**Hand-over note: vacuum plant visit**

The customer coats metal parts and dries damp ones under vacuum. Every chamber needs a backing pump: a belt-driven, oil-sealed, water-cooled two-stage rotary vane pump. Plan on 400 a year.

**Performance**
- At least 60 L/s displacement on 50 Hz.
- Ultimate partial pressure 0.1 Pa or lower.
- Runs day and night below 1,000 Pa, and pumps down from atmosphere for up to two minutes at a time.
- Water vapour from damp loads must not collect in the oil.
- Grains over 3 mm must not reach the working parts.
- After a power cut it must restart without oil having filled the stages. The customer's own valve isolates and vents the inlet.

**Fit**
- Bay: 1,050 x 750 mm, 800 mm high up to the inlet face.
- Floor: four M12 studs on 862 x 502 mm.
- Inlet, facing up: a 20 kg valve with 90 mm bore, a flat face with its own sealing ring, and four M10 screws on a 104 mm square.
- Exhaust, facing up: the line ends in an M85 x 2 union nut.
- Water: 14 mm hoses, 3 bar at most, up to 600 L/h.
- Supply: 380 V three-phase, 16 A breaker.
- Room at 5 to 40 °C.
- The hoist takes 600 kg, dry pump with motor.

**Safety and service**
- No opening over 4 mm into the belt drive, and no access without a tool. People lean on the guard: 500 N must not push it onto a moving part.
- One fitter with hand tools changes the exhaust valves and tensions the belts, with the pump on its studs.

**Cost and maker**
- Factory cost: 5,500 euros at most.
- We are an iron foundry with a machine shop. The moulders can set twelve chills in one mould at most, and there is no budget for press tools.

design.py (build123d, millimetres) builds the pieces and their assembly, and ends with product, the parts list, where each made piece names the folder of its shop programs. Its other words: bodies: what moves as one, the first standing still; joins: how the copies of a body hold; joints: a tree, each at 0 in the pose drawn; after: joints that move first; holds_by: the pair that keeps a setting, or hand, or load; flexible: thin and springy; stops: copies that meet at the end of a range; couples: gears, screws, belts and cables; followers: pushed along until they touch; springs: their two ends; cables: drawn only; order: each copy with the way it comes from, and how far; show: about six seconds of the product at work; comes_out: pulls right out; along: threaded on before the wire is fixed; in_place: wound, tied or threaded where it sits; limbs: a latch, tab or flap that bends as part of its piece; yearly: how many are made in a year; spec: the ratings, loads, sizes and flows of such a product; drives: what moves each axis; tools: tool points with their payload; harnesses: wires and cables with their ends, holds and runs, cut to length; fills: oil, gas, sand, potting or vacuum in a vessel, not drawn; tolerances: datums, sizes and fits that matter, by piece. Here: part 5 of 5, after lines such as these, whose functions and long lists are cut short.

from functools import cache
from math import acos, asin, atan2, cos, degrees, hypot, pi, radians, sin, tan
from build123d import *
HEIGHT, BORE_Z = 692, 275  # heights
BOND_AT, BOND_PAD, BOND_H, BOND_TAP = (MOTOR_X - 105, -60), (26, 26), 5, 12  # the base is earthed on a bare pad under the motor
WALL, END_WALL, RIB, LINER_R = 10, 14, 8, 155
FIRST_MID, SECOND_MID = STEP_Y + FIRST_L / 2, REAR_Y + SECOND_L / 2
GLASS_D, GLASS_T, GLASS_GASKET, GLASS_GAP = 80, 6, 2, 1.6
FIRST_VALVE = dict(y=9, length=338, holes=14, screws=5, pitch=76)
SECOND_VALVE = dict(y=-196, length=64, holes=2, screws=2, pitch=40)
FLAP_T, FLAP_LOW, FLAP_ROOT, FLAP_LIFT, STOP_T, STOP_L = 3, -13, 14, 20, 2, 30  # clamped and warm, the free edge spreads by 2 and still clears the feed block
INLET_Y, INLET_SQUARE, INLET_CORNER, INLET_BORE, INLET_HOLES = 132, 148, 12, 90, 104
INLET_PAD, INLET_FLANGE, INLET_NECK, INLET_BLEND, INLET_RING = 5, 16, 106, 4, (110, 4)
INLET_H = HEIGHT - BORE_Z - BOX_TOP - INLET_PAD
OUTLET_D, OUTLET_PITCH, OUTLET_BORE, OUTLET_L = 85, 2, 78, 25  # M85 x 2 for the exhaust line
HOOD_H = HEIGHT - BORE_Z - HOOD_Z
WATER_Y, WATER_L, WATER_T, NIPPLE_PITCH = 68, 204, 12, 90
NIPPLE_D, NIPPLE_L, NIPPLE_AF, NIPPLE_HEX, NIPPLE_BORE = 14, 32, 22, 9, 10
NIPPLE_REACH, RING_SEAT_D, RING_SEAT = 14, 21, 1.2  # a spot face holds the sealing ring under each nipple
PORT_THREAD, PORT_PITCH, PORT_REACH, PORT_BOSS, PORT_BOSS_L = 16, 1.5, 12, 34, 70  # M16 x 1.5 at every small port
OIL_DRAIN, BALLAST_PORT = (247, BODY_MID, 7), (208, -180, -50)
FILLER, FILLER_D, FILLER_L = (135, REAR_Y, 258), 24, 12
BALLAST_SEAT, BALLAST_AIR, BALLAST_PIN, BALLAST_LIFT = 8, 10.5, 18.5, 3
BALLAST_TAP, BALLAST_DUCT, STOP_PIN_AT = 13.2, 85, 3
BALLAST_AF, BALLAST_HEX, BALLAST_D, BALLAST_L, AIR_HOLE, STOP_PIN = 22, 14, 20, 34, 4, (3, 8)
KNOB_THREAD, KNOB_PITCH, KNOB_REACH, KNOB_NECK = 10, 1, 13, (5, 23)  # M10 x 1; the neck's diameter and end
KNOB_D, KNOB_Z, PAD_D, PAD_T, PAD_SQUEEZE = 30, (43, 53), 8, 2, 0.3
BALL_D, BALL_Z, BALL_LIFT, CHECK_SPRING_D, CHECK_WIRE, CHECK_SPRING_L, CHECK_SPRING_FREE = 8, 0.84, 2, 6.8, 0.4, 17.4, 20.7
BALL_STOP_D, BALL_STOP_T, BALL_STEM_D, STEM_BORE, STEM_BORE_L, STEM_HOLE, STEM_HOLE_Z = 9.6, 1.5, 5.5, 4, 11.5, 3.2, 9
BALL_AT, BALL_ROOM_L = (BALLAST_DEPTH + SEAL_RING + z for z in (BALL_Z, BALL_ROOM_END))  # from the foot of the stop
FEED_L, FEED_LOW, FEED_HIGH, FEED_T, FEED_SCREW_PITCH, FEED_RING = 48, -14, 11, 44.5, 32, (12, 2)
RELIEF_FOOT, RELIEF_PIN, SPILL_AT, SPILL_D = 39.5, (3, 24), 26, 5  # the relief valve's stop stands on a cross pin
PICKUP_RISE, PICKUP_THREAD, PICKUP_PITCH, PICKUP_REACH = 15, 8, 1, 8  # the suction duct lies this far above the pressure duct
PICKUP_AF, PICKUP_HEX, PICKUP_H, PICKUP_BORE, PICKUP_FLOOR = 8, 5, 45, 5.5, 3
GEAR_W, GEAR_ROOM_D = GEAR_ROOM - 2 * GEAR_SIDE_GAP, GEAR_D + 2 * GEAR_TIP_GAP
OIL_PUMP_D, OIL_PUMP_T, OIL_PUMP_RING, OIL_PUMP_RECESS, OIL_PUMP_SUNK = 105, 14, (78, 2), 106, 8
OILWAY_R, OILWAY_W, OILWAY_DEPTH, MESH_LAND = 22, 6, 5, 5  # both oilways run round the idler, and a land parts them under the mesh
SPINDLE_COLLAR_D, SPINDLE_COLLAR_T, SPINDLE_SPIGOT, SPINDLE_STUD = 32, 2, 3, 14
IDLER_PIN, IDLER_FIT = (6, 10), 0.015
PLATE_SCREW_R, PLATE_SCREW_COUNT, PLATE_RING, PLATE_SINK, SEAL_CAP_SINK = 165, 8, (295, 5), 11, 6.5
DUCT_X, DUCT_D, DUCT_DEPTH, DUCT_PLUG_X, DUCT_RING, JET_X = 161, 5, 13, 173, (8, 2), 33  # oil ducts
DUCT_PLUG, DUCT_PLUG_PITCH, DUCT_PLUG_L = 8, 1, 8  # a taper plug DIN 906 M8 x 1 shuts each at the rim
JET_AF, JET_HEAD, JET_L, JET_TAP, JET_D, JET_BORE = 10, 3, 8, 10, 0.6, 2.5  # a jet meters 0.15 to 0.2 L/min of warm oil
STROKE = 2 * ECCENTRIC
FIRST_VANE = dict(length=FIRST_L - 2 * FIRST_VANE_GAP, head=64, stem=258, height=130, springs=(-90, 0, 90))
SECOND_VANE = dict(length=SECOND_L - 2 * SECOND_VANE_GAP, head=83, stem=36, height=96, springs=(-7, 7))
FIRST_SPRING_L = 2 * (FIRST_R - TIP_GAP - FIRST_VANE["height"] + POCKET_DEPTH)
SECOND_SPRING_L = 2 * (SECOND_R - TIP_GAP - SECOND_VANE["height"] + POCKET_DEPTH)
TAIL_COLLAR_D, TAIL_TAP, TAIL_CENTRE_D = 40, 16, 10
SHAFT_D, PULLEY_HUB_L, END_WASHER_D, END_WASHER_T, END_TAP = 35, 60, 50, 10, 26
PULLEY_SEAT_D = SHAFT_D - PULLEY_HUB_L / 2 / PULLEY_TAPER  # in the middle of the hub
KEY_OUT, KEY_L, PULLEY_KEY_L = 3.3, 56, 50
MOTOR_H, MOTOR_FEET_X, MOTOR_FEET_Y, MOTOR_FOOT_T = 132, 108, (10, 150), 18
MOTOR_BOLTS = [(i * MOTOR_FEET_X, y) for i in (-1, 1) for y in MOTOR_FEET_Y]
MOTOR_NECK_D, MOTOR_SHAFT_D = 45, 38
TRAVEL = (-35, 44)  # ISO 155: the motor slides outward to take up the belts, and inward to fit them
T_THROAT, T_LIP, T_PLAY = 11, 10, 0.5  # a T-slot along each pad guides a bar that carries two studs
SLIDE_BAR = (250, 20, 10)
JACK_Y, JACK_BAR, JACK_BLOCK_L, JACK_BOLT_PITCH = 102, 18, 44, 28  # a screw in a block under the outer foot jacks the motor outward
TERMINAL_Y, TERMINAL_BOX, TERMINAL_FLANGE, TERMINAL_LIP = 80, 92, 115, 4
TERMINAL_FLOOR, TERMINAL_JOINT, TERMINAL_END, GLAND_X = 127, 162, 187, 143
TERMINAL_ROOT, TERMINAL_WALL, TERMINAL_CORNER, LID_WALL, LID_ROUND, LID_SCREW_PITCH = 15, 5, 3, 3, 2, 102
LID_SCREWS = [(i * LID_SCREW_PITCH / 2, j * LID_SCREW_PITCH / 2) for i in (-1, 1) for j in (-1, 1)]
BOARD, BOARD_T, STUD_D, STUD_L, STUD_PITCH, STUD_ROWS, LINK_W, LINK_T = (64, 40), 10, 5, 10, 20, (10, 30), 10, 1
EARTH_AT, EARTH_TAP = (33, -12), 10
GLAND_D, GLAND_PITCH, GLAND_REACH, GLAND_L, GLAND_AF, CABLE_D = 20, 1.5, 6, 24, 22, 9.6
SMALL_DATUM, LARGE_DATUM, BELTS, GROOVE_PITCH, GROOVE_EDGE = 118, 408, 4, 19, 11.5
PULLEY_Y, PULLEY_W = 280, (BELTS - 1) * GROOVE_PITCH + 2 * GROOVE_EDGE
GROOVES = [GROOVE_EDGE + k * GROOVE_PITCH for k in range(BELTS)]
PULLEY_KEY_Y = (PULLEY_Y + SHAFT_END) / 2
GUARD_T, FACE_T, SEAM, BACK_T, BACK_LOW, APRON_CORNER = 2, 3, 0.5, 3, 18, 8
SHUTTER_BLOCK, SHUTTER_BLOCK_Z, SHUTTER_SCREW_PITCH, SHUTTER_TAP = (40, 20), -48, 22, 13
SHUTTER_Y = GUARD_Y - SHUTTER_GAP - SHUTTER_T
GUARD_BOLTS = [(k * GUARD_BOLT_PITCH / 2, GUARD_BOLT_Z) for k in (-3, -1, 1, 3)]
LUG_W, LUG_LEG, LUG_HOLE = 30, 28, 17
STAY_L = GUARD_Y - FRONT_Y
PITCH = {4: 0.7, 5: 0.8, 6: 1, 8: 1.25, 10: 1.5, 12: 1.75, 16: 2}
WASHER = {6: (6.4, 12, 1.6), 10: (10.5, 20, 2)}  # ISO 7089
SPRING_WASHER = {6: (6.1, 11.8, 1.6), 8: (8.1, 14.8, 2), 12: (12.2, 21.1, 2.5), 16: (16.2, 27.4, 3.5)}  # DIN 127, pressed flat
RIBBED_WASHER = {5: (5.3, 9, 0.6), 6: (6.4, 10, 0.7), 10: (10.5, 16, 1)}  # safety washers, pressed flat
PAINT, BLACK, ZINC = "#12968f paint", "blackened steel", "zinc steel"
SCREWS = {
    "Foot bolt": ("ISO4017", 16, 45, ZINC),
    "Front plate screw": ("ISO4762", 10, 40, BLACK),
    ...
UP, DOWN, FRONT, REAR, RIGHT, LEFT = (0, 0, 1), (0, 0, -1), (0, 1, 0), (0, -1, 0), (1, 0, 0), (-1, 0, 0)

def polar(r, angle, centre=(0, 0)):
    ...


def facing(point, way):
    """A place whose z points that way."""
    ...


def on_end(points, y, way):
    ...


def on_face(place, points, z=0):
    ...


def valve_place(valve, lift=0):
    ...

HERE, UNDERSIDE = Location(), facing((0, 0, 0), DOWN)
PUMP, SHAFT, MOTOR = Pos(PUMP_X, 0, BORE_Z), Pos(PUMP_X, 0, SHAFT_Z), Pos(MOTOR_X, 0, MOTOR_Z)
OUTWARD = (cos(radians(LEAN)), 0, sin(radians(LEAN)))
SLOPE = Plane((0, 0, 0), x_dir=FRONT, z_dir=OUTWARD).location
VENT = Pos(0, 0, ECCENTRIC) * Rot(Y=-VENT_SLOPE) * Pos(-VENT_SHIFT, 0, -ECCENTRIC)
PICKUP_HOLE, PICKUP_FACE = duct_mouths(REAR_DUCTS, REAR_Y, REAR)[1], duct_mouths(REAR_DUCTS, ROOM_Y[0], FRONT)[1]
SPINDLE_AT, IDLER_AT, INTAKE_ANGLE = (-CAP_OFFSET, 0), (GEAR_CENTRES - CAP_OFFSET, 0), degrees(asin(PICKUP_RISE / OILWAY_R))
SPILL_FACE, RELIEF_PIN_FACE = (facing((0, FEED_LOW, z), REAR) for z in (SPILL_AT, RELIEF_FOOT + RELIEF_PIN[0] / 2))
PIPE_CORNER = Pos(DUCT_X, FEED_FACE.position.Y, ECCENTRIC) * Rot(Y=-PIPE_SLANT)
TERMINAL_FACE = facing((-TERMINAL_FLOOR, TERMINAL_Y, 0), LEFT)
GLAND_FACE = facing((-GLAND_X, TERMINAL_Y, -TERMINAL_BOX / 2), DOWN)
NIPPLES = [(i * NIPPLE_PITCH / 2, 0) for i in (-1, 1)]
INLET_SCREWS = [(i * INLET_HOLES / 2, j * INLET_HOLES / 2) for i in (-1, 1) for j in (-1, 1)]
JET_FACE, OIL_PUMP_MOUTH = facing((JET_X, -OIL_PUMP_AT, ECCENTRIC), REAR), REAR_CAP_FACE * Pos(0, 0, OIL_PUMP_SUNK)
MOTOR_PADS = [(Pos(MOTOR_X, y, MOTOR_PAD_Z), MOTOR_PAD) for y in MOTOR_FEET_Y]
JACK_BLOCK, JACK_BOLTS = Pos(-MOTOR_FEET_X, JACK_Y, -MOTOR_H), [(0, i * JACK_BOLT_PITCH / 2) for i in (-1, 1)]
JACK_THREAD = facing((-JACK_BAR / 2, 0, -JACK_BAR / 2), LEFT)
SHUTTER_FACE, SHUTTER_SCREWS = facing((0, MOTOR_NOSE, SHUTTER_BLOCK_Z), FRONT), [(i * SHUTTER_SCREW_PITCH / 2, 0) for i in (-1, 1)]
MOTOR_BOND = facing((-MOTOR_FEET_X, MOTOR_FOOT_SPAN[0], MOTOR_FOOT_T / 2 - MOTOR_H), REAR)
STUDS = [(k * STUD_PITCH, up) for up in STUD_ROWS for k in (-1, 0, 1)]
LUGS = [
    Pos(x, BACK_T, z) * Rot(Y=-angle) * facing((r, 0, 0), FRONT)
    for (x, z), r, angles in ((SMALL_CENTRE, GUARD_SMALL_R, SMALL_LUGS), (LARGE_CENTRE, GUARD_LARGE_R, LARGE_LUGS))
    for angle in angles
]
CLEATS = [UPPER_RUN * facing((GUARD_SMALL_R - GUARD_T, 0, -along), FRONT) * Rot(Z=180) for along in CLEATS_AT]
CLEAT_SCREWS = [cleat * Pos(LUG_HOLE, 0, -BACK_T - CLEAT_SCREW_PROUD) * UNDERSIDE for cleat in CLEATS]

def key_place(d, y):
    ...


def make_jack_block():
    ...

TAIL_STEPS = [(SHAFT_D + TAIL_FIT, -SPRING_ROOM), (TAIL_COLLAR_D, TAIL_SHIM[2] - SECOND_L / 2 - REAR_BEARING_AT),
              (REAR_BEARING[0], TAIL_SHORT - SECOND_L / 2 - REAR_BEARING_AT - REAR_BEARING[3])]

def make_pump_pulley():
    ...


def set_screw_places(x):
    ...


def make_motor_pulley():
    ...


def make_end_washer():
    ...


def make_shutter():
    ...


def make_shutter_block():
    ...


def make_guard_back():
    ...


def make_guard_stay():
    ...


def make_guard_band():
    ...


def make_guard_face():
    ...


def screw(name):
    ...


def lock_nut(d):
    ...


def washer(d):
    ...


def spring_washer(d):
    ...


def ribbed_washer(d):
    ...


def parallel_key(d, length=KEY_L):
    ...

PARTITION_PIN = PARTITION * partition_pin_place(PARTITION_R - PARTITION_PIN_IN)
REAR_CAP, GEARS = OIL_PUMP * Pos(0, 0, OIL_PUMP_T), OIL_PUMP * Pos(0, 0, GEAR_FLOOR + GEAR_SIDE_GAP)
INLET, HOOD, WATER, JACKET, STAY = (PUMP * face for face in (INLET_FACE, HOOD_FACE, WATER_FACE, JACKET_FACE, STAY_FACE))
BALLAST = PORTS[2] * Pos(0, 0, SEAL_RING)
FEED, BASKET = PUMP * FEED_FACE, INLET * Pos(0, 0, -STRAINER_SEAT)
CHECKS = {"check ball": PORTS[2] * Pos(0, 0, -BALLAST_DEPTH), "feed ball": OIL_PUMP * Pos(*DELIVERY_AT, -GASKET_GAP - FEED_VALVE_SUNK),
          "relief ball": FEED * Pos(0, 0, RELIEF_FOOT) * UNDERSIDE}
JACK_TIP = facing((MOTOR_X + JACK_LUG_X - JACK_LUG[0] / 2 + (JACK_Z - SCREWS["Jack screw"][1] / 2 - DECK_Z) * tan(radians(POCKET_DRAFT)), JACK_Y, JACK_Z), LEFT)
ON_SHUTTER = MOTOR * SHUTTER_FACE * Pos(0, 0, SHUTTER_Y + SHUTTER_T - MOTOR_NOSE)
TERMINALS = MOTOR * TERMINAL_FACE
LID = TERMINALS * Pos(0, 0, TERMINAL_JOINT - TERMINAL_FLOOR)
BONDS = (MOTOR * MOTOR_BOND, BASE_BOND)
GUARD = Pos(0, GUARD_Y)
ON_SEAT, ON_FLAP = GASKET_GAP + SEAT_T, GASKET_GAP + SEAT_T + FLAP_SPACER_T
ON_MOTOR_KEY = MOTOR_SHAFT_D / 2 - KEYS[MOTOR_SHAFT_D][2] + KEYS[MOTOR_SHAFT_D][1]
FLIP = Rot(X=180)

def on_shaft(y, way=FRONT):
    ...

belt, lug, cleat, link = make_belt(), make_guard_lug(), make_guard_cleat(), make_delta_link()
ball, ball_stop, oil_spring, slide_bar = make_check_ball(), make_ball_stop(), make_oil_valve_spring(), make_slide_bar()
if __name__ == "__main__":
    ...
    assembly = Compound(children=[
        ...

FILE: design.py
        *[place * screw("Lid screw") for place in on_face(LID, LID_SCREWS, TERMINAL_LIP)],  # Lid screw

        *[place * Pos(0, 0, -T_LIP) * slide_bar for place, _ in MOTOR_PADS],  # Slide bar
        *[place * FLIP * screw("Motor stud") for place in on_face(MOTOR, MOTOR_BOLTS, -MOTOR_H - T_LIP - SLIDE_BAR[2])],  # Motor stud
        *[place * washer(10) for place in on_face(MOTOR, MOTOR_BOLTS, MOTOR_FOOT_T - MOTOR_H)],  # Motor washer
        *[place * lock_nut(10) for place in on_face(MOTOR, MOTOR_BOLTS, MOTOR_FOOT_T - MOTOR_H + WASHER[10][2])],  # Motor nut
        MOTOR * JACK_BLOCK * make_jack_block(),  # Jack block-1
        *[place * spring_washer(8) for place in on_face(MOTOR * JACK_BLOCK, JACK_BOLTS, MOTOR_FOOT_T)],  # Jack block washer
        *[place * screw("Jack block bolt") for place in on_face(MOTOR * JACK_BLOCK, JACK_BOLTS, MOTOR_FOOT_T + SPRING_WASHER[8][2])],  # Jack block bolt
        JACK_TIP * Pos(0, 0, SCREWS["Jack screw"][2]) * screw("Jack screw"),  # Jack screw-1
        MOTOR * SHUTTER_FACE * make_shutter_block(),  # Shutter block-1
        MOTOR * Pos(0, SHUTTER_Y) * make_shutter(),  # Shutter-1
        *[place * ribbed_washer(6) for place in on_face(ON_SHUTTER, SHUTTER_SCREWS)],  # Shutter lock washer
        *[place * screw("Shutter screw") for place in on_face(ON_SHUTTER, SHUTTER_SCREWS, RIBBED_WASHER[6][2])],  # Shutter screw
        SHAFT * Pos(0, PULLEY_Y) * make_pump_pulley(),  # Pump pulley-1
        SHAFT * key_place(PULLEY_SEAT_D, PULLEY_KEY_Y) * parallel_key(PULLEY_SEAT_D, PULLEY_KEY_L),  # Pulley key-1
        on_shaft(PULLEY_Y + PULLEY_HUB_L) * make_end_washer(),  # End washer-1
        on_shaft(PULLEY_Y + PULLEY_HUB_L + END_WASHER_T) * spring_washer(12),  # End lock washer-1
        on_shaft(PULLEY_Y + PULLEY_HUB_L + END_WASHER_T + SPRING_WASHER[12][2]) * screw("End screw"),  # End screw-1
        MOTOR * Pos(0, PULLEY_Y) * make_motor_pulley(),  # Motor pulley-1
        MOTOR * key_place(MOTOR_SHAFT_D, PULLEY_Y + PULLEY_W / 2) * parallel_key(MOTOR_SHAFT_D),  # Motor key-1
        *[MOTOR * Pos(0, PULLEY_Y) * place * screw("Pulley set screw") for place in set_screw_places(ON_MOTOR_KEY + SCREWS["Pulley set screw"][2])],  # Pulley set screw
        *[Pos(0, PULLEY_Y + y) * belt for y in GROOVES],  # Belt
        GUARD * make_guard_back(),  # Guard back-1
        *[GUARD * place * Pos(LUG_HOLE, 0, -BACK_T) * screw("Lug stud") for place in LUGS],  # Lug stud
        *[GUARD * place * spring_washer(8) for place in on_end(GUARD_BOLTS, BACK_T, FRONT)],  # Guard washer
        *[GUARD * place * screw("Guard bolt") for place in on_end(GUARD_BOLTS, BACK_T + SPRING_WASHER[8][2], FRONT)],  # Guard bolt
        STAY * make_guard_stay(),  # Guard stay-1
        STAY * Pos(0, 0, STAY_L + BACK_T) * spring_washer(6),  # Stay washer-1
        STAY * Pos(0, 0, STAY_L + BACK_T + SPRING_WASHER[6][2]) * screw("Stay screw"),  # Stay screw-1
        GUARD * make_guard_band(),  # Guard band-1
        GUARD * make_guard_face(),  # Guard face-1
        *[GUARD * place * lug for place in LUGS],  # Guard lug
        *[GUARD * place * Pos(LUG_HOLE, 0, BACK_T) * washer(6) for place in LUGS],  # Lug washer
        *[GUARD * place * Pos(LUG_HOLE, 0, BACK_T + WASHER[6][2]) * lock_nut(6) for place in LUGS],  # Lug nut
        *[GUARD * place * cleat for place in CLEATS],  # Guard cleat
        *[GUARD * place * screw("Cleat screw") for place in CLEAT_SCREWS],  # Cleat screw
    ])


# ---- The product
IRON, STEEL, NBR, BRASS = "cast iron", "mild steel S235", "rubber NBR", "brass C360"
MOTOR_UNIT = "three-phase induction motor 132S-4 B3, 380 V 5500 W 11.6 A 1450 r/min, fan cooled, shaft lengthened by 41"


def made(material, finish, *names, **more):
    return {name: {"folder": name.lower().replace(" ", "_"), "material": material, "finish": finish, **more} for name in names}


def thread(d, pitch, length, place=HERE, male=True):
    return {"male": male, "d": d, "pitch": pitch, "from": at(place), "to": at(place, z=-length)}


def at(place, x=0, y=0, z=0):
    return [round(v, 3) for v in (place * Pos(x, y, z)).position]


def copies(name, last, first=1):
    return [f"{name}-{k}" for k in range(first, last + 1)]


def put(way, travel, *names):
    """One step for each copy or list of copies, all from the same side."""
    return [{"put": [name] if isinstance(name, str) else name, "from": list(way), "travel": travel} for name in names]


def group(name, first, *steps):
    return {"group": name, "steps": [{"put": [first] if isinstance(first, str) else first}, *steps]}


INWARD = tuple(-v for v in OUTWARD)
STAGES = (("first", FIRST_MID, FIRST_VANE, FIRST_SPRING_L), ("second", SECOND_MID, SECOND_VANE, SECOND_SPRING_L))
FLAPS = (("first", FIRST_VALVE), ("second", SECOND_VALVE))
PHASES = (("L1", "U1", "brown"), ("L2", "V1", "black"), ("L3", "W1", "grey"))
AMPS = 11.6
JACK_OUT = JACK_TIP.position.X - (MOTOR * JACK_BLOCK * JACK_THREAD).position.X + PITCH[10]
JACK_OFF, JACK_BACK, JACK_HOME = (round(-360 * way / PITCH[10]) for way in (JACK_OUT, TRAVEL[1], TRAVEL[0]))
MOTOR_PARTS = ["Motor-1", "Motor shaft-1", "Motor fan-1", "Fan cowl-1", "Terminal board-1"]

product = {
    "name": "Belt-driven two-stage rotary vane vacuum pump, 70 L/s",
    "yearly": 400,
    "pieces": {  # painted pieces stay bare on fits, joint faces and threads, and where they see vacuum
        **made(IRON, PAINT, "Base", "Front plate", "Seal cap", "Rear cap", "Valve cover", "Inlet", "Pump pulley", "Motor pulley"),
        **made(IRON, PAINT, "Pump body", threads=[thread(PORT_THREAD, PORT_PITCH, BALLAST_TAP, facing(BALLAST_PORT, RIGHT), False),
                                                  thread(PICKUP_THREAD, PICKUP_PITCH, END_WALL, PICKUP_HOLE, False)]),
        **made(IRON, PAINT, "Exhaust cover", threads=[thread(OUTLET_D, OUTLET_PITCH, OUTLET_L - 6, Pos(0, 0, HOOD_H - 1))]),
        **made(IRON, PAINT, "Water cover", threads=[thread(PORT_THREAD, PORT_PITCH, WATER_T, place, False) for place in on_face(HERE, NIPPLES, WATER_T)]),
        **made(IRON, IRON, "Partition", "Rotor half", "Second rotor", "Oil pump body", "Idler gear"),
        **made("alloy steel 42CrMo4", PAINT, "Drive shaft"),  # painted only between seal cap and pulley
        **made("alloy steel 42CrMo4", "steel", "Rear shaft"),
        **made("alloy steel 42CrMo4", "steel", "Tail shaft", threads=[thread(8, PITCH[8], TAIL_TAP, facing((0, TAIL_STEPS[-1][1], 0), REAR), False)]),
        **made("alloy steel 42CrMo4", "steel", "Oil pump spindle", threads=[thread(8, PITCH[8], SPINDLE_STUD, Pos(0, 0, -SPINDLE_SPIGOT))]),
        **made("phenolic laminate", "#7a4a22 plastic", "First vane", "Second vane"),
        **made("spring steel", BLACK, "First spring", "Second spring"),
        **made("stainless steel 304", "stainless steel", "Strainer", "Strainer floor", "Strainer flange", "Check spring", "Oil valve spring", "Knob spring", "Level plate"),
        **made("steel C45", "steel", "Spring guide", "First valve seat", "Second valve seat", "Rotor shim", "Tail shim", "Driving gear"),
        **made(STEEL, BLACK, "First flap stop", "Second flap stop", "Flap spacer", "Baffle spacer"),
        **made("steel C45", BLACK, "End washer"),
        **made("steel C45", ZINC, "Slide bar", "Jack block"),
        **made(STEEL, PAINT, "Baffle", "Jacket plate", "Guard back", "Guard stay", "Guard lug", "Guard cleat", "Shutter block"),
        **made("steel DC01", PAINT, "Guard band", "Guard face", "Shutter"),
        **made(NBR, "black rubber", "First flap", "Second flap", "First seat gasket", "Second seat gasket", "Valve cover gasket", "Glass gasket",
               "Exhaust gasket", "Water gasket", "Jacket gasket", "Seal cap gasket", "Rear cap gasket", "Ballast pad"),
        **made("aluminium 6061-T6", "aluminium", "Bezel"),
        **made(BRASS, PAINT, "Water nipple", threads=[thread(PORT_THREAD, PORT_PITCH, NIPPLE_REACH - 3, Pos(0, 0, -3))]),
        **made(BRASS, "brass", "Oil jet", threads=[thread(6, PITCH[6], JET_L)]),
        **made(BRASS, "brass", "Feed block", "Ball stop"),
        **made("copper", "copper", "Oil pipe"),
        **made(IRON, PAINT, "Rear plate", threads=[thread(6, PITCH[6], JET_TAP, JET_FACE, False)]),
        **made(BRASS, "brass", "Ballast body",
               threads=[thread(PORT_THREAD, PORT_PITCH, PORT_REACH), thread(KNOB_THREAD, KNOB_PITCH, KNOB_REACH, Pos(0, 0, BALLAST_L), False)]),
        **made(BRASS, "brass", "Ballast knob", threads=[thread(KNOB_THREAD, KNOB_PITCH, KNOB_REACH, Pos(0, 0, KNOB_NECK[1] + KNOB_REACH))]),
        "Motor": {"bought": MOTOR_UNIT, "material": IRON, "finish": PAINT, "grams": 49500,
                  "threads": [*(thread(4, PITCH[4], TERMINAL_LIP, place, False) for place in on_face(TERMINAL_FACE, LID_SCREWS, TERMINAL_JOINT - TERMINAL_FLOOR)),
                              *(thread(6, PITCH[6], SHUTTER_TAP, place, False) for place in on_face(SHUTTER_FACE, SHUTTER_SCREWS)),
                              thread(5, PITCH[5], EARTH_TAP, TERMINAL_FACE * Pos(*EARTH_AT), False),
                              thread(GLAND_D, GLAND_PITCH, TERMINAL_WALL, GLAND_FACE, False), thread(6, PITCH[6], BOND_TAP, MOTOR_BOND, False)]},
        "Motor shaft": {"bought": MOTOR_UNIT, "material": "steel C45", "finish": PAINT, "grams": 16000},
        "Motor fan": {"bought": MOTOR_UNIT, "material": "PP", "finish": "black plastic", "grams": 230},
        "Fan cowl": {"bought": MOTOR_UNIT, "material": "steel DC01", "finish": PAINT, "grams": 1750},
        "Terminal lid": {"bought": "terminal box lid for frame 132", "material": IRON, "finish": PAINT, "grams": 470},
        "Terminal board": {"bought": MOTOR_UNIT, "material": "bakelite", "finish": "#4a2c1a plastic", "grams": 50,
                           "threads": [thread(STUD_D, PITCH[STUD_D], STUD_L, place) for place in on_face(HERE, STUDS, BOARD_T + STUD_L)]},
        "Delta link": {"bought": "brass terminal link M5 x 20", "material": "brass C260", "finish": "brass", "grams": 2},
        "Cable gland": {"bought": "cable gland M20x1.5, clamps 6 to 12", "material": "PA6", "finish": "black plastic", "grams": 10,
                        "threads": [thread(GLAND_D, GLAND_PITCH, GLAND_REACH)]},
        "Grommet": {"bought": "oblong rubber grommet, opening 90 x 20, for a 94 x 24 slot in 10 plate", "material": NBR, "finish": "black rubber", "grams": 12},
        # Cogged, since a wrapped B belt wants a pulley of 125; the cogs are left out
        "Belt": {"bought": "cogged V-belt ISO 4184 BX 1760", "material": "rubber CR", "finish": "black rubber", "grams": 320},
        **{f"{name} bearing {ring} ring": {"bought": size, "material": "bearing steel 100Cr6", "finish": "steel", "grams": grams}
           for name, size, *rings in (("Main", "double-row angular contact ball bearing 3208, 40x80x30.2", 200, 400),
                                      ("Middle", "cylindrical roller bearing NU 308 C3, 40x90x23", 150, 500),
                                      ("Rear", "double-row angular contact ball bearing 3205, 25x52x20.6", 60, 120))
           for ring, grams in zip(("inner", "outer"), rings)},
        "Inner shaft seal": {"bought": "radial shaft seal ISO 6194 50x68x8 NBR, pressure type", "material": NBR, "finish": "black rubber", "grams": 22},
        "Outer shaft seal": {"bought": "radial shaft seal ISO 6194 35x55x8 NBR", "material": NBR, "finish": "black rubber", "grams": 17},
        "Spindle seal": {"bought": "radial shaft seal 10x16x4 NBR", "material": NBR, "finish": "black rubber", "grams": 1},
        "Sight glass": {"bought": f"sight glass disc {GLASS_D} x {GLASS_T}", "material": "borosilicate glass 3.3", "finish": "clear", "grams": 67},
        "Oil mesh": {"bought": "knitted wire mesh filter ring 150 x 108 x 88", "material": "stainless steel 304", "finish": "stainless steel", "grams": 180},
        "Oil strainer": {"bought": "screw-in finger strainer M8x1, 14 x 45, with gauze of 0.2 mm mesh", "material": BRASS, "finish": "brass", "grams": 20,
                         "threads": [thread(PICKUP_THREAD, PICKUP_PITCH, PICKUP_REACH)]},
        "Rotor key": {"bought": "parallel key DIN 6885 A 10x8x40", "material": "steel C45", "finish": "steel", "grams": 24},
        "Pulley key": {"bought": "parallel key DIN 6885 A 8x7x50", "material": "steel C45", "finish": "steel", "grams": 21},
        "Motor key": {"bought": "parallel key DIN 6885 A 10x8x56", "material": "steel C45", "finish": "steel", "grams": 34},
        "Circlip": {"bought": "circlip DIN 471 40x1.75", "material": "spring steel", "finish": BLACK, "grams": 6, "flexible": True},
        "Bore circlip": {"bought": "circlip DIN 472 90x3", "material": "spring steel", "finish": BLACK, "grams": 33, "flexible": True},
        "Check ball": {"bought": "BALL 8", "material": "stainless steel 304", "finish": "stainless steel"},
        "Earth lock washer": {"bought": "serrated lock washer DIN 6798 A 5.3", "material": "spring steel", "finish": ZINC, "grams": 0.3},
        "Bond lock washer": {"bought": "serrated lock washer DIN 6798 A 6.4", "material": "spring steel", "finish": ZINC, "grams": 0.5},
        **{name: {"bought": f"spring lock washer DIN 127 B {d}", "material": "spring steel", "finish": BLACK, "grams": grams}
           for name, d, grams in (("Foot washer", 16, 9), ("End lock washer", 12, 4), ("Guard washer", 8, 1.6), ("Jack block washer", 8, 1.6), ("Stay washer", 6, 0.8))},
        **{name: {"bought": f"ribbed safety washer S {d}", "material": "spring steel", "finish": BLACK, "grams": grams}
           for name, d, grams in (("Rotor lock washer", 10, 0.9), ("Valve lock washer", 6, 0.25), ("Baffle lock washer", 6, 0.25),
                                  ("Jacket lock washer", 6, 0.25), ("Shutter lock washer", 6, 0.25), ("Level lock washer", 5, 0.2))},
        "Clip shim": {"bought": "shim ring DIN 988 40x50x1", "material": "steel DC01", "finish": "steel", "grams": 5.5},
        **{name: {"bought": f"hardened dowel pin ISO 8734 {d}x{length}", "material": "bearing steel 100Cr6", "finish": "steel", "grams": grams}
           for name, (d, length), grams in (("Ballast stop pin", STOP_PIN, 0.4), ("Relief pin", RELIEF_PIN, 1.3), ("Idler pin", IDLER_PIN, 2.2))},
        "Sealing ring": {"bought": "sealing washer DIN 7603 A 16x20", "material": "copper", "finish": "copper", "grams": 1.5},
        "Bezel washer": {"bought": "sealing washer DIN 7603 A 5x9", "material": "copper", "finish": "copper", "grams": 0.4},
        "Drain plug": {"bought": "screw plug DIN 910 M16x1.5", "material": STEEL, "finish": ZINC, "grams": 38,
                       "threads": [thread(PORT_THREAD, PORT_PITCH, PORT_REACH)]},
        "Duct plug": {"bought": "taper socket plug DIN 906 M8x1", "material": STEEL, "finish": PAINT, "grams": 2.5,
                      "threads": [thread(DUCT_PLUG, DUCT_PLUG_PITCH, DUCT_PLUG_L)]},
        "Bleed plug": {"bought": "brass taper socket plug DIN 906 M8x1", "material": BRASS, "finish": "brass", "grams": 2.7,
                       "threads": [thread(DUCT_PLUG, DUCT_PLUG_PITCH, DUCT_PLUG_L)]},
        "Filler plug": {"bought": "taper socket plug DIN 906 M24x1.5", "material": STEEL, "finish": ZINC, "grams": 35,
                        "threads": [thread(FILLER_D, PORT_PITCH, FILLER_L)]},
        **{name: {"bought": f"{standard} M{d}x{length}", "finish": finish} for name, (standard, d, length, finish) in SCREWS.items()},
        **{name: {"bought": f"ORING {bore}x{cord}", "material": NBR}
           for name, (bore, cord) in {"Plate ring": PLATE_RING, "Duct ring": DUCT_RING, "Inlet ring": INLET_RING, "Feed ring": FEED_RING,
                                      "Oil pump ring": OIL_PUMP_RING}.items()},
        **{name: {"bought": size} for name, size in {
            "Plate dowel": "ISO2338 8x30", "Rotor dowel": "ISO2338 8x30", "Partition pin": "ISO2338 8x30",
            "Motor washer": "ISO7089 M10", "Motor nut": "ISO7040 M10", "Terminal nut": "ISO4032 M5", "Lug washer": "ISO7089 M6", "Lug nut": "ISO7040 M6",
        }.items()},
    },
    "bodies": {
        "frame": ["Base-1"],
        "motor": ["Motor-1", "Fan cowl-1", "Terminal board-1", "Terminal lid-1", "Cable gland-1", "Earth lock washer-1", "Earth screw-1", *copies("Delta link", 3),
                  *copies("Terminal nut", 6), *copies("Lid screw", 4), *copies("Motor stud", 4), *copies("Motor washer", 4), *copies("Motor nut", 4),
                  "Bond lock washer-1", "Bond screw-1", *copies("Slide bar", 2), "Jack block-1", *copies("Jack block washer", 2), *copies("Jack block bolt", 2),
                  "Shutter block-1", "Shutter-1", *copies("Shutter lock washer", 2), *copies("Shutter screw", 2)],
        "jack screw": ["Jack screw-1"],
        "motor shaft": ["Motor shaft-1", "Motor fan-1", "Motor pulley-1", "Motor key-1", *copies("Pulley set screw", 2)],
        "rotor": [*copies("Rotor half", 2), "Drive shaft-1", "Rear shaft-1", *copies("Rotor screw", 8), *copies("Rotor lock washer", 8), *copies("Rotor dowel", 4),
                  "Second rotor-1", "Tail shaft-1", "Main bearing inner ring-1", "Middle bearing inner ring-1", "Rear bearing inner ring-1", "Rotor shim-1", "Circlip-1",
                  "Rotor key-1", "Pulley key-1", "Pump pulley-1", "End washer-1", "End lock washer-1", "End screw-1", "Tail shim-1", "Clip shim-1",
                  "Oil pump spindle-1", "Driving gear-1"],
        "idler": ["Idler gear-1"],
        "first vane 1": ["First vane-1"],
        "first vane 2": ["First vane-2"],
        "second vane 1": ["Second vane-1", *copies("Spring guide", 2)],
        "second vane 2": ["Second vane-2"],
        "ballast knob": ["Ballast knob-1", "Ballast pad-1"],
        "check ball": ["Check ball-1"],
        "feed ball": ["Check ball-2"],
        "relief ball": ["Check ball-3"],
    },
    "joins": [
        ["Partition-1", "Pump body-1", "press"],  # chilled, and lowered into its seat along the pin
        ["Partition pin-1", "Pump body-1", "press"],
        ["Inner shaft seal-1", "Front plate-1", "press"],
        ["Outer shaft seal-1", "Seal cap-1", "press"],
        ["Main bearing inner ring-1", "Drive shaft-1", "press"],
        ["Middle bearing inner ring-1", "Rear shaft-1", "press"],
        ["Tail shaft-1", "Second rotor-1", "press"],
        *[[f"Plate dowel-{k}", "Front plate-1" if k < 3 else "Rear plate-1", "press"] for k in range(1, 5)],
        *[[f"Rotor dowel-{k}", "Drive shaft-1" if k < 3 else "Rear shaft-1", "press"] for k in range(1, 5)],
        *[[guide, "Second vane-1", "press"] for guide in copies("Spring guide", 2)],
        ["Ballast stop pin-1", "Ballast body-1", "press"],
        ["Spindle seal-1", "Oil pump body-1", "press"],
        ["Idler pin-1", "Oil pump body-1", "press"],
        ["Relief pin-1", "Feed block-1", "press"],
        ["Ballast pad-1", "Ballast knob-1", "glue"],
        ["Oil pipe-1", "Feed block-1", "solder"],
        ["Oil pipe-1", "Pump body-1", "glue"],  # an anaerobic sealant of low strength
        *[[f"Strainer {part}-1", "Strainer-1", "weld"] for part in ("floor", "flange")],
        ["Grommet-1", "Base-1", "snap"],
        *[[name, "Guard back-1", "press"] for name in copies("Lug stud", 4)],  # clinched by their flush heads, which are left out
        ["Guard face-1", "Guard band-1", "weld"],  # TIG, ground flush
        *[[lug, "Guard band-1", "weld"] for lug in copies("Guard lug", 4) + copies("Guard cleat", 2)],
    ],
    # At a trial assembly both end plates are set for the tangent gap, screwed tight, and reamed with the body for their dowels. They then stay with it
    "tolerances": {"together": [[plate, "Pump body"] for plate in ("Front plate", "Rear plate")]},
    "joints": [
        {"name": "belt tension", "type": "slide", "on": "frame", "moves": "motor", "at": at(MOTOR, y=sum(MOTOR_FEET_Y) / 2, z=-MOTOR_H), "axis": RIGHT,
         "range": list(TRAVEL), "after": {"jack": JACK_BACK}, "holds_by": ["Motor-1", "Base-1"]},  # with its four nuts slack
        {"name": "jack", "type": "screw", "on": "motor", "moves": "jack screw", "at": at(MOTOR * JACK_BLOCK, z=-JACK_BAR / 2), "axis": RIGHT,
         "pitch": PITCH[10], "range": [JACK_OFF, JACK_HOME], "after": {"belt tension": TRAVEL[0]}, "comes_out": True,
         "holds_by": ["Jack screw-1", "Base-1"]},  # 5 N m give 2.5 kN
        {"name": "motor", "type": "hinge", "on": "motor", "moves": "motor shaft", "at": at(MOTOR, y=TERMINAL_Y), "axis": REAR},
        {"name": "rotor", "type": "hinge", "on": "frame", "moves": "rotor", "at": at(SHAFT, y=FIRST_MID), "axis": REAR},
        {"name": "idler", "type": "hinge", "on": "frame", "moves": "idler", "at": at(GEARS, *IDLER_AT, GEAR_W / 2), "axis": REAR},
        *[{"name": f"{stage} vane {k}", "type": "slide", "on": "rotor", "moves": f"{stage} vane {k}", "at": at(SHAFT, y=y, z=90 * way[2]), "axis": way, "range": span}
          for stage, y, _, _ in STAGES for k, way, span in ((1, UP, [0, STROKE]), (2, DOWN, [-STROKE, 0]))],
        {"name": "ballast", "type": "screw", "on": "frame", "moves": "ballast knob", "at": at(BALLAST, z=28), "axis": RIGHT,
         "pitch": KNOB_PITCH, "range": [0, 360 * BALLAST_LIFT], "holds_by": ["Knob spring-1", "Ballast knob-1"]},
        *[{"name": name, "type": "slide", "on": "frame", "moves": name, "at": at(place, z=BALL_AT), "axis": way, "range": [0, BALL_LIFT], "holds_by": "load"}
          for (name, place), way in zip(CHECKS.items(), (LEFT, FRONT, OUTWARD))],
    ],
    "stops": [
        *[{"joint": "belt tension", "at": end, "between": ["Motor-1", "Base-1"]} for end in TRAVEL],
        {"joint": "ballast", "at": 0, "between": ["Ballast pad-1", "Ballast body-1"]},
        {"joint": "ballast", "at": 360 * BALLAST_LIFT, "between": ["Ballast knob-1", "Ballast stop pin-1"]},
        {"joint": "check ball", "at": 0, "between": ["Check ball-1", "Ballast body-1"]},
        {"joint": "feed ball", "at": 0, "between": ["Check ball-2", "Oil pump body-1"]},
        {"joint": "relief ball", "at": 0, "between": ["Check ball-3", "Feed block-1"]},
        *[{"joint": name, "at": BALL_LIFT, "between": [f"Check ball-{k}", f"Ball stop-{k}"]} for k, name in enumerate(CHECKS, 1)],
    ],
    "couples": [
        *[{"follows": "rotor", "drive": "motor", "between": ["Pump pulley-1", "Motor pulley-1"], "belt": belt} for belt in copies("Belt", BELTS)],
        {"follows": "idler", "drive": "rotor", "ratio": -1, "between": ["Idler gear-1", "Driving gear-1"]},
    ],
    "followers": [{"joint": f"{stage} vane {k}", "between": [f"{stage.title()} vane-{k}", "Pump body-1"], "toward": 1} for stage, *_ in STAGES for k in (1, 2)],
    "limbs": [
        {"name": f"{stage} flap", "of": f"{stage.title()} flap-1",
         "box": [[-valve["length"] / 2 - 1, FLAP_LOW - 1, -1], [valve["length"] / 2 + 1, FLAP_ROOT, FLAP_T + 1]],
         "at": at(PUMP * valve_place(valve, ON_FLAP), y=FLAP_ROOT), "axis": REAR, "range": [0, FLAP_LIFT]}
        for stage, valve in FLAPS
    ],
    "springs": [
        *[{"copy": f"{stage.title()} spring-{k}", "from": [f"{stage} vane 2", at(PUMP, y=y + dy, z=-length / 2)],
           "to": [f"{stage} vane 1", at(PUMP, y=y + dy, z=length / 2)]}
          for stage, y, blade, length in STAGES for k, dy in enumerate(blade["springs"], 1)],
        {"copy": "Knob spring-1", "from": ["frame", at(BALLAST, z=BALLAST_L)], "to": ["ballast knob", at(BALLAST, z=KNOB_Z[0])]},
        *[{"copy": spring, "from": ["frame", at(place, z=BALL_STOP_T)], "to": [name, at(place, z=BALL_STOP_T + CHECK_SPRING_L)]}
          for spring, (name, place) in zip(["Check spring-1", *copies("Oil valve spring", 2)], CHECKS.items())],
    ],
    # 5.5 kW at 1450 r/min; the belts give the rotors 419 r/min and 125 N m
    "drives": [{"joint": "motor", "by": ["Motor-1", "Motor shaft-1"], "rated": 36, "peak": 80, "speed": 8700, "brake": False}],
    "tools": [{"on": "Inlet-1", "at": at(INLET, z=INLET_H), "payload_kg": 20}],  # the user's isolating valve stands on the inlet
    # The one supply is 380 V, three phases, 50 Hz, 11.6 A, from the user's isolator, 16 A motor breaker and contactor, which stand apart.
    # Its cable rises through the base to the motor, whose windings are linked in delta. There is no other load, and no sensor.
    # A slack lead carries the earth on from the motor's foot to the base, since the motor slides.
    "harnesses": [{
        "name": "Supply", "after": "Earth screw-1",
        "ends": {
            "mains": {"by": "open", "body": "motor", "at": at(MOTOR * GLAND_FACE, z=150), "out": UP},  # it runs on under the rim to the starter
            "cores": {"by": "strip", "body": "motor", "at": at(MOTOR * GLAND_FACE, z=-8), "along": UP},
            **{stud: {"on": "Terminal board-1", "by": "ring M5", "at": at(TERMINALS, *STUDS[k], BOARD_T + LINK_T), "out": DOWN, "row": LEFT}
               for k, (_, stud, _) in enumerate(PHASES)},
            "earth": {"on": "Motor-1", "by": "ring M5", "at": at(TERMINALS, *EARTH_AT), "out": FRONT, "row": LEFT},
        },
        "holds": {"gland": {"by": "Cable gland-1", "at": at(MOTOR * GLAND_FACE, z=12), "along": UP}},
        "runs": [["mains", 139, "gland", 20, "cores"], ["cores", 45, "U1"], ["cores", 39, "V1"], ["cores", 45, "W1"], ["cores", 52, "earth"]],
        "wires": [*([net, f"cores.{k}", f"{stud}.1", f"2.5 mm2 {colour}", AMPS] for k, (net, stud, colour) in enumerate(PHASES, 1)),
                  ["PE", "cores.4", "earth.1", "2.5 mm2 green-yellow"]],
        "cables": [{"kind": "4x2.5 cable", "d": CABLE_D, "from": "mains", "to": "cores",
                    "cores": [*([net, str(k), str(k), colour, AMPS] for k, (net, _, colour) in enumerate(PHASES, 1)), ["PE", "4", "4", "green-yellow", 0]]}],
    }, {
        "name": "Earth bond", "after": "Bond screw-1",
        "ends": {name.lower(): {"on": f"{name}-1", "by": "ring M6", "at": at(place), "out": RIGHT, "row": way}
                 for name, place, way in zip(("Motor", "Base"), BONDS, (REAR, UP))},
        "runs": [["motor", 110, "base"]],
        "wires": [["PE", "motor.1", "base.1", "4 mm2 green-yellow flex"]],
    }],
    "order": [
        group("front plate", "Front plate-1", *put(FRONT, 60, "Inner shaft seal-1"), *put(RIGHT, 20, "Duct plug-1"), *put(Plane(VENT).x_dir, 20, "Duct plug-2"),
              *put(REAR, 20, copies("Plate dowel", 2), "Plate ring-1", copies("Duct ring", 2))),
        group("seal cap", "Seal cap-1", *put(FRONT, 20, "Outer shaft seal-1"), *put(REAR, 20, "Seal cap gasket-1")),
        # The fixed gap is set on the bench. Rotor and plate then go into the upended body as one, hung from an eye bolt in the end of the shaft
        group("first rotor", "Rear shaft-1",
              *put(FRONT, 40, "Rotor half-1", "Rotor half-2", "Drive shaft-1", copies("Rotor dowel", 2), copies("Rotor lock washer", 4), copies("Rotor screw", 4)),
              *put(REAR, 50, copies("Rotor dowel", 4, 3), copies("Rotor lock washer", 8, 5), copies("Rotor screw", 8, 5)),
              *put(DOWN, 100, "First vane-2"), *put(UP, 200, copies("First spring", 3), "First vane-1"),
              *put(FRONT, 170, "@front plate", "Rotor shim-1", ["Main bearing inner ring-1", "Main bearing outer ring-1"], "Clip shim-1", "Circlip-1",
                   "@seal cap", copies("Seal cap screw", 4))),
        group("rear plate", "Rear plate-1", *put(REAR, 35, "Oil jet-1", ["Rear bearing inner ring-1", "Rear bearing outer ring-1"]),
              *put(RIGHT, 20, copies("Duct plug", 4, 3)), *put(FRONT, 20, copies("Plate dowel", 4, 3), "Plate ring-2", copies("Duct ring", 4, 3))),
        group("oil pump", "Oil pump body-1", *put(REAR, 20, "Spindle seal-1", "Idler pin-1", "Oil pump ring-1")),
        group("oil feed", "Feed block-1", *put(Plane(PIPE_CORNER * FLIP).z_dir, 15, "Oil pipe-1"),
              *put(OUTWARD, 40, "Check ball-3", "Oil valve spring-2", "Ball stop-3"), *put(Plane(SLOPE).y_dir, 30, "Relief pin-1"), *put(INWARD, 30, "Feed ring-1")),
        group("basket", "Strainer floor-1", *put(UP, 10, "Strainer-1", "Strainer flange-1")),
        group("guided vane", "Second vane-1", *put(DOWN, 60, copies("Spring guide", 2))),
        group("second rotor", "Second rotor-1", *put(REAR, 40, "Tail shaft-1"), *put(DOWN, 60, "Second vane-2"),
              *put(UP, 230, copies("Second spring", 2), "@guided vane")),
        group("valve cover", "Valve cover-1", *put(OUTWARD, 30, "Glass gasket-1", "Sight glass-1", "Glass gasket-2", "Bezel-1"),
              *put(INWARD, 40, copies("Bezel washer", 4), copies("Bezel screw", 4), "Level plate-1", copies("Level lock washer", 2), copies("Level screw", 2))),
        group("exhaust", "Exhaust cover-1", *put(DOWN, 120, copies("Baffle spacer", 4), "Oil mesh-1", "Baffle-1", copies("Baffle lock washer", 4), copies("Baffle screw", 4))),
        group("ballast knob", "Ballast knob-1", *put(LEFT, 10, "Ballast pad-1")),
        group("ballast valve", "Ballast body-1", *put(RIGHT, 40, "Knob spring-1", "@ballast knob"), *put(UP, 20, "Ballast stop pin-1")),
        group("guard back", "Guard back-1", *put(REAR, 20, copies("Lug stud", 4))),
        group("guard", "Guard band-1", *put(REAR, 40, copies("Guard cleat", 2)), *put(FRONT, 100, "Guard face-1", copies("Guard lug", 4))),

        group("pump", "Pump body-1",
              *put(DOWN, 30, "Jacket gasket-1", "Jacket plate-1", copies("Jacket lock washer", 10), copies("Jacket screw", 10)),
              *put(LEFT, 40, "Water gasket-1", "Water cover-1", copies("Water cover screw", 8), copies("Sealing ring", 2), copies("Water nipple", 2)),
              *put(Plane(PARTITION_PIN).z_dir, 140, "Partition pin-1"), *put(REAR, 150, "Partition-1"),
              *put(FRONT, 540, ["Middle bearing inner ring-1", "Middle bearing outer ring-1"], "Bore circlip-1", "@first rotor"),
              *put(FRONT, 80, copies("Front plate screw", 8)),
              {"put": ["Rotor key-1"], "path": [[5.5, 0, 0], [0, -130, 0]]},
              *put(REAR, 130, "@second rotor"),
              *put(REAR, 50, "Tail shim-1", "@rear plate", copies("Rear plate screw", 8), "Oil pump spindle-1", "Rear cap gasket-1",
                   "Ball stop-2", "Oil valve spring-1", "Check ball-2", "@oil pump", "Driving gear-1", "Idler gear-1", "Rear cap-1", copies("Rear cap screw", 4),
                   "Filler plug-1"),
              {"put": ["Oil strainer-1"], "path": [[0, 10, 0], at(SLOPE, z=25), at(SLOPE, y=35), at(SLOPE, z=120)]},
              *put(OUTWARD, 130, *([f"First {part}-1", f"Second {part}-1"] for part in ("seat gasket", "valve seat", "flap")),
                   copies("Flap spacer", 7), ["First flap stop-1", "Second flap stop-1"], copies("Valve lock washer", 13), copies("Seat screw", 6), copies("Flap screw", 7)),
              {"put": ["@oil feed"], "path": [at(SLOPE, x=16), at(SLOPE, z=25), at(SLOPE, y=35), at(SLOPE, z=120)]},
              *put(OUTWARD, 130, copies("Valve lock washer", 15, 14), copies("Feed screw", 2), "Valve cover gasket-1", "@valve cover", copies("Valve cover screw", 12)),
              *put(RIGHT, 80, copies("Sealing ring", 5, 3), copies("Drain plug", 2), "Bleed plug-1", "Ball stop-1", "Check spring-1", "Check ball-1", "@ballast valve"),
              *put(UP, 140, "@basket", "Inlet ring-1", "Inlet-1", "Exhaust gasket-1", "@exhaust"),
              *[{"put": [f"Inlet screw-{k}"], "path": [[0, 0, 40], [x, 0, 0]]} for k, (x, _) in enumerate(INLET_SCREWS, 1)],
              *[step for k, way in enumerate((RIGHT, FRONT, LEFT, REAR), 1) for step in put(way, 25, copies("Exhaust cover screw", 2 * k, 2 * k - 1))]),
        group("motor", MOTOR_PARTS, *put(DOWN, 20, "Jack block-1"),
              *[{"put": copies(f"Jack block {name}", 2), "path": [[0, 0, lift], [-90, 0, 0]]} for name, lift in (("washer", 5), ("bolt", 31))],
              *put(FRONT, 130, "Shutter block-1", "Shutter-1", copies("Shutter lock washer", 2), copies("Shutter screw", 2))),
        {"put": ["Base-1"]},
        *put(LEFT, 280, copies("Slide bar", 2)), *put(UP, 30, copies("Motor stud", 4)),
        *put(UP, 100, "Grommet-1", "@pump"),
        *[{"put": copies(name, last, last - 1), "path": [[0, 0, lift], [60 * side, 0, 0]]}
          for name, lift in (("Foot washer", 5), ("Foot bolt", 46)) for last, side in ((2, -1), (4, 1))],
        *put(UP, 500, "@motor"), *put(LEFT, 100, "Jack screw-1"),
        *[{"put": [f"Bond {name}-2"], "path": [[0, 0, 15], [-60, 0, 0]]} for name in ("lock washer", "screw")],
        *put(REAR, 20, "Bond lock washer-1", "Bond screw-1"),
        *put(FRONT, 100, "@guard back", copies("Guard washer", 4), copies("Guard bolt", 4)),
        *put(UP, 140, "Guard stay-1"), *put(FRONT, 40, "Stay washer-1", "Stay screw-1"),
        *put(RIGHT, 20, ["Pulley key-1", "Motor key-1"]),
        *put(FRONT, 100, "Motor pulley-1"),
        *put(RIGHT, 50, copies("Pulley set screw", 2)),
        *put(FRONT, 100, "Pump pulley-1", "End washer-1", "End lock washer-1", "End screw-1"),
        {"put": copies("Belt", BELTS), "in_place": "wound"},  # the endless belts are laid over the rims by hand while the motor stands close
        *[{"put": copies(name, last, last - 1), "path": [[0, 0, 18], [50 * side, 0, 0]]} for name in ("Motor washer", "Motor nut") for last, side in ((2, -1), (4, 1))],
        *put(FRONT, 100, "@guard", copies("Lug washer", 4), copies("Lug nut", 4)),
        *put(REAR, 15, copies("Cleat screw", 2)),
        *put(DOWN, 20, "Cable gland-1"),
        *put(LEFT, 50, copies("Delta link", 3), copies("Terminal nut", 6), "Earth lock washer-1", "Earth screw-1", "Terminal lid-1", copies("Lid screw", 4)),
    ],
    "show": [
        {"move": {"motor": 1245, "feed ball": BALL_LIFT, "relief ball": BALL_LIFT / 2}, "seconds": 2.5, "steady": True},
        {"move": {"motor": 1867, "first flap": FLAP_LIFT, "second flap": FLAP_LIFT, "ballast": 720, "check ball": BALL_LIFT}, "seconds": 1.25, "steady": True},
        {"move": {"motor": 2490, "first flap": 0, "second flap": 0, "check ball": 0}, "seconds": 1.25, "steady": True},
        {"move": {"motor": 2801, "second flap": FLAP_LIFT, "ballast": 360}, "seconds": 0.625, "steady": True},
        {"move": {"motor": 3112, "second flap": 0, "ballast": 0, "feed ball": 0, "relief ball": 0}, "seconds": 0.625, "steady": True},
    ],
    "fills": [{"in": "Pump body-1", "of": "mineral oil", "litres": 6.7}],  # halfway between the marks, which stand at 6.5 and 6.9 litres
    "spec": {
        "size": [918, 650, HEIGHT],
        "grams": 537000,
        "volts": 380, "watts": 5500, "rpm": 420, "mbar": 0.0006, "range_c": [5, 80],  # the ultimate pressure is the partial one, with the ballast shut
        "vacuum": ["Pump body-1", "Inlet-1", "Front plate-1", "Rear plate-1", "Partition-1", "Oil pump body-1"],
        "wetted": ["Pump body-1", "Water cover-1", "Water gasket-1", "Jacket plate-1", "Jacket gasket-1", *copies("Water nipple", 2),
                   "Drain plug-2", "Bleed plug-1"],  # by the cooling water
        "mates": [["Inlet-1", f"holes {INLET_HOLES}", at(INLET, z=INLET_H), UP], ["Exhaust cover-1", f"M{OUTLET_D}x{OUTLET_PITCH}"],
                  *([nipple, f"hose tail {NIPPLE_D}"] for nipple in copies("Water nipple", 2))],
        "work": [{"drive": "motor", "by": "motor", "out": "rotor", "travel": 104, "newtons": 110000, "rated": 36000}],
        "loads": [{"joint": "rotor", "newton_metres": 125}, {"in": "Pump body-1", "bar": 3}],  # only its jacket bears that pressure
        "flows": [
            {"of": "water", "bar": 3, "bore": NIPPLE_BORE, "in": at(WATER, *NIPPLES[0], NIPPLE_L), "out": at(WATER, *NIPPLES[1], NIPPLE_L)},
            # The vanes always part suction from delivery, so the way of the gas is listed in three lengths
            {"of": "air", "bar": 1, "in": at(INLET, z=INLET_H - 5), "out": at(PUMP, -125, FIRST_MID, -30)},
            {"of": "air", "bar": 1, "in": at(PUMP, 125, FIRST_MID, -30), "out": at(PUMP, -125, SECOND_MID, -30)},
            {"of": "air", "bar": 1, "in": at(PUMP, 125, SECOND_MID, -30), "out": at(HOOD, z=80), "open": {"second flap": FLAP_LIFT}, "shut": {"second flap": 0}},
            {"of": "air", "bar": 1, "in": at(BALLAST, 0, 9, BALLAST_AIR), "out": at(PUMP, 125, SECOND_MID, -30),
             "open": {"ballast": 720, "check ball": BALL_LIFT}, "shut": {"ballast": 0}},
            # The gears part the oil's way likewise: from the strainer to the pump, from there to the feed block, and over the relief valve
            {"of": "oil", "bar": 1, "in": at(PUMP * PICKUP_FACE, z=PICKUP_H / 2), "out": at(GEARS, *polar(OILWAY_R, 90, IDLER_AT), 1)},
            {"of": "oil", "bar": 3, "in": at(GEARS, *polar(OILWAY_R, -90, IDLER_AT), 1), "out": at(FEED, z=4),
             "open": {"feed ball": BALL_LIFT}, "shut": {"feed ball": 0}},
            {"of": "oil", "bar": 1.5, "in": at(FEED, z=4), "out": at(FEED * SPILL_FACE, z=-2), "open": {"relief ball": BALL_LIFT}, "shut": {"relief ball": 0}},
        ],
    },
}
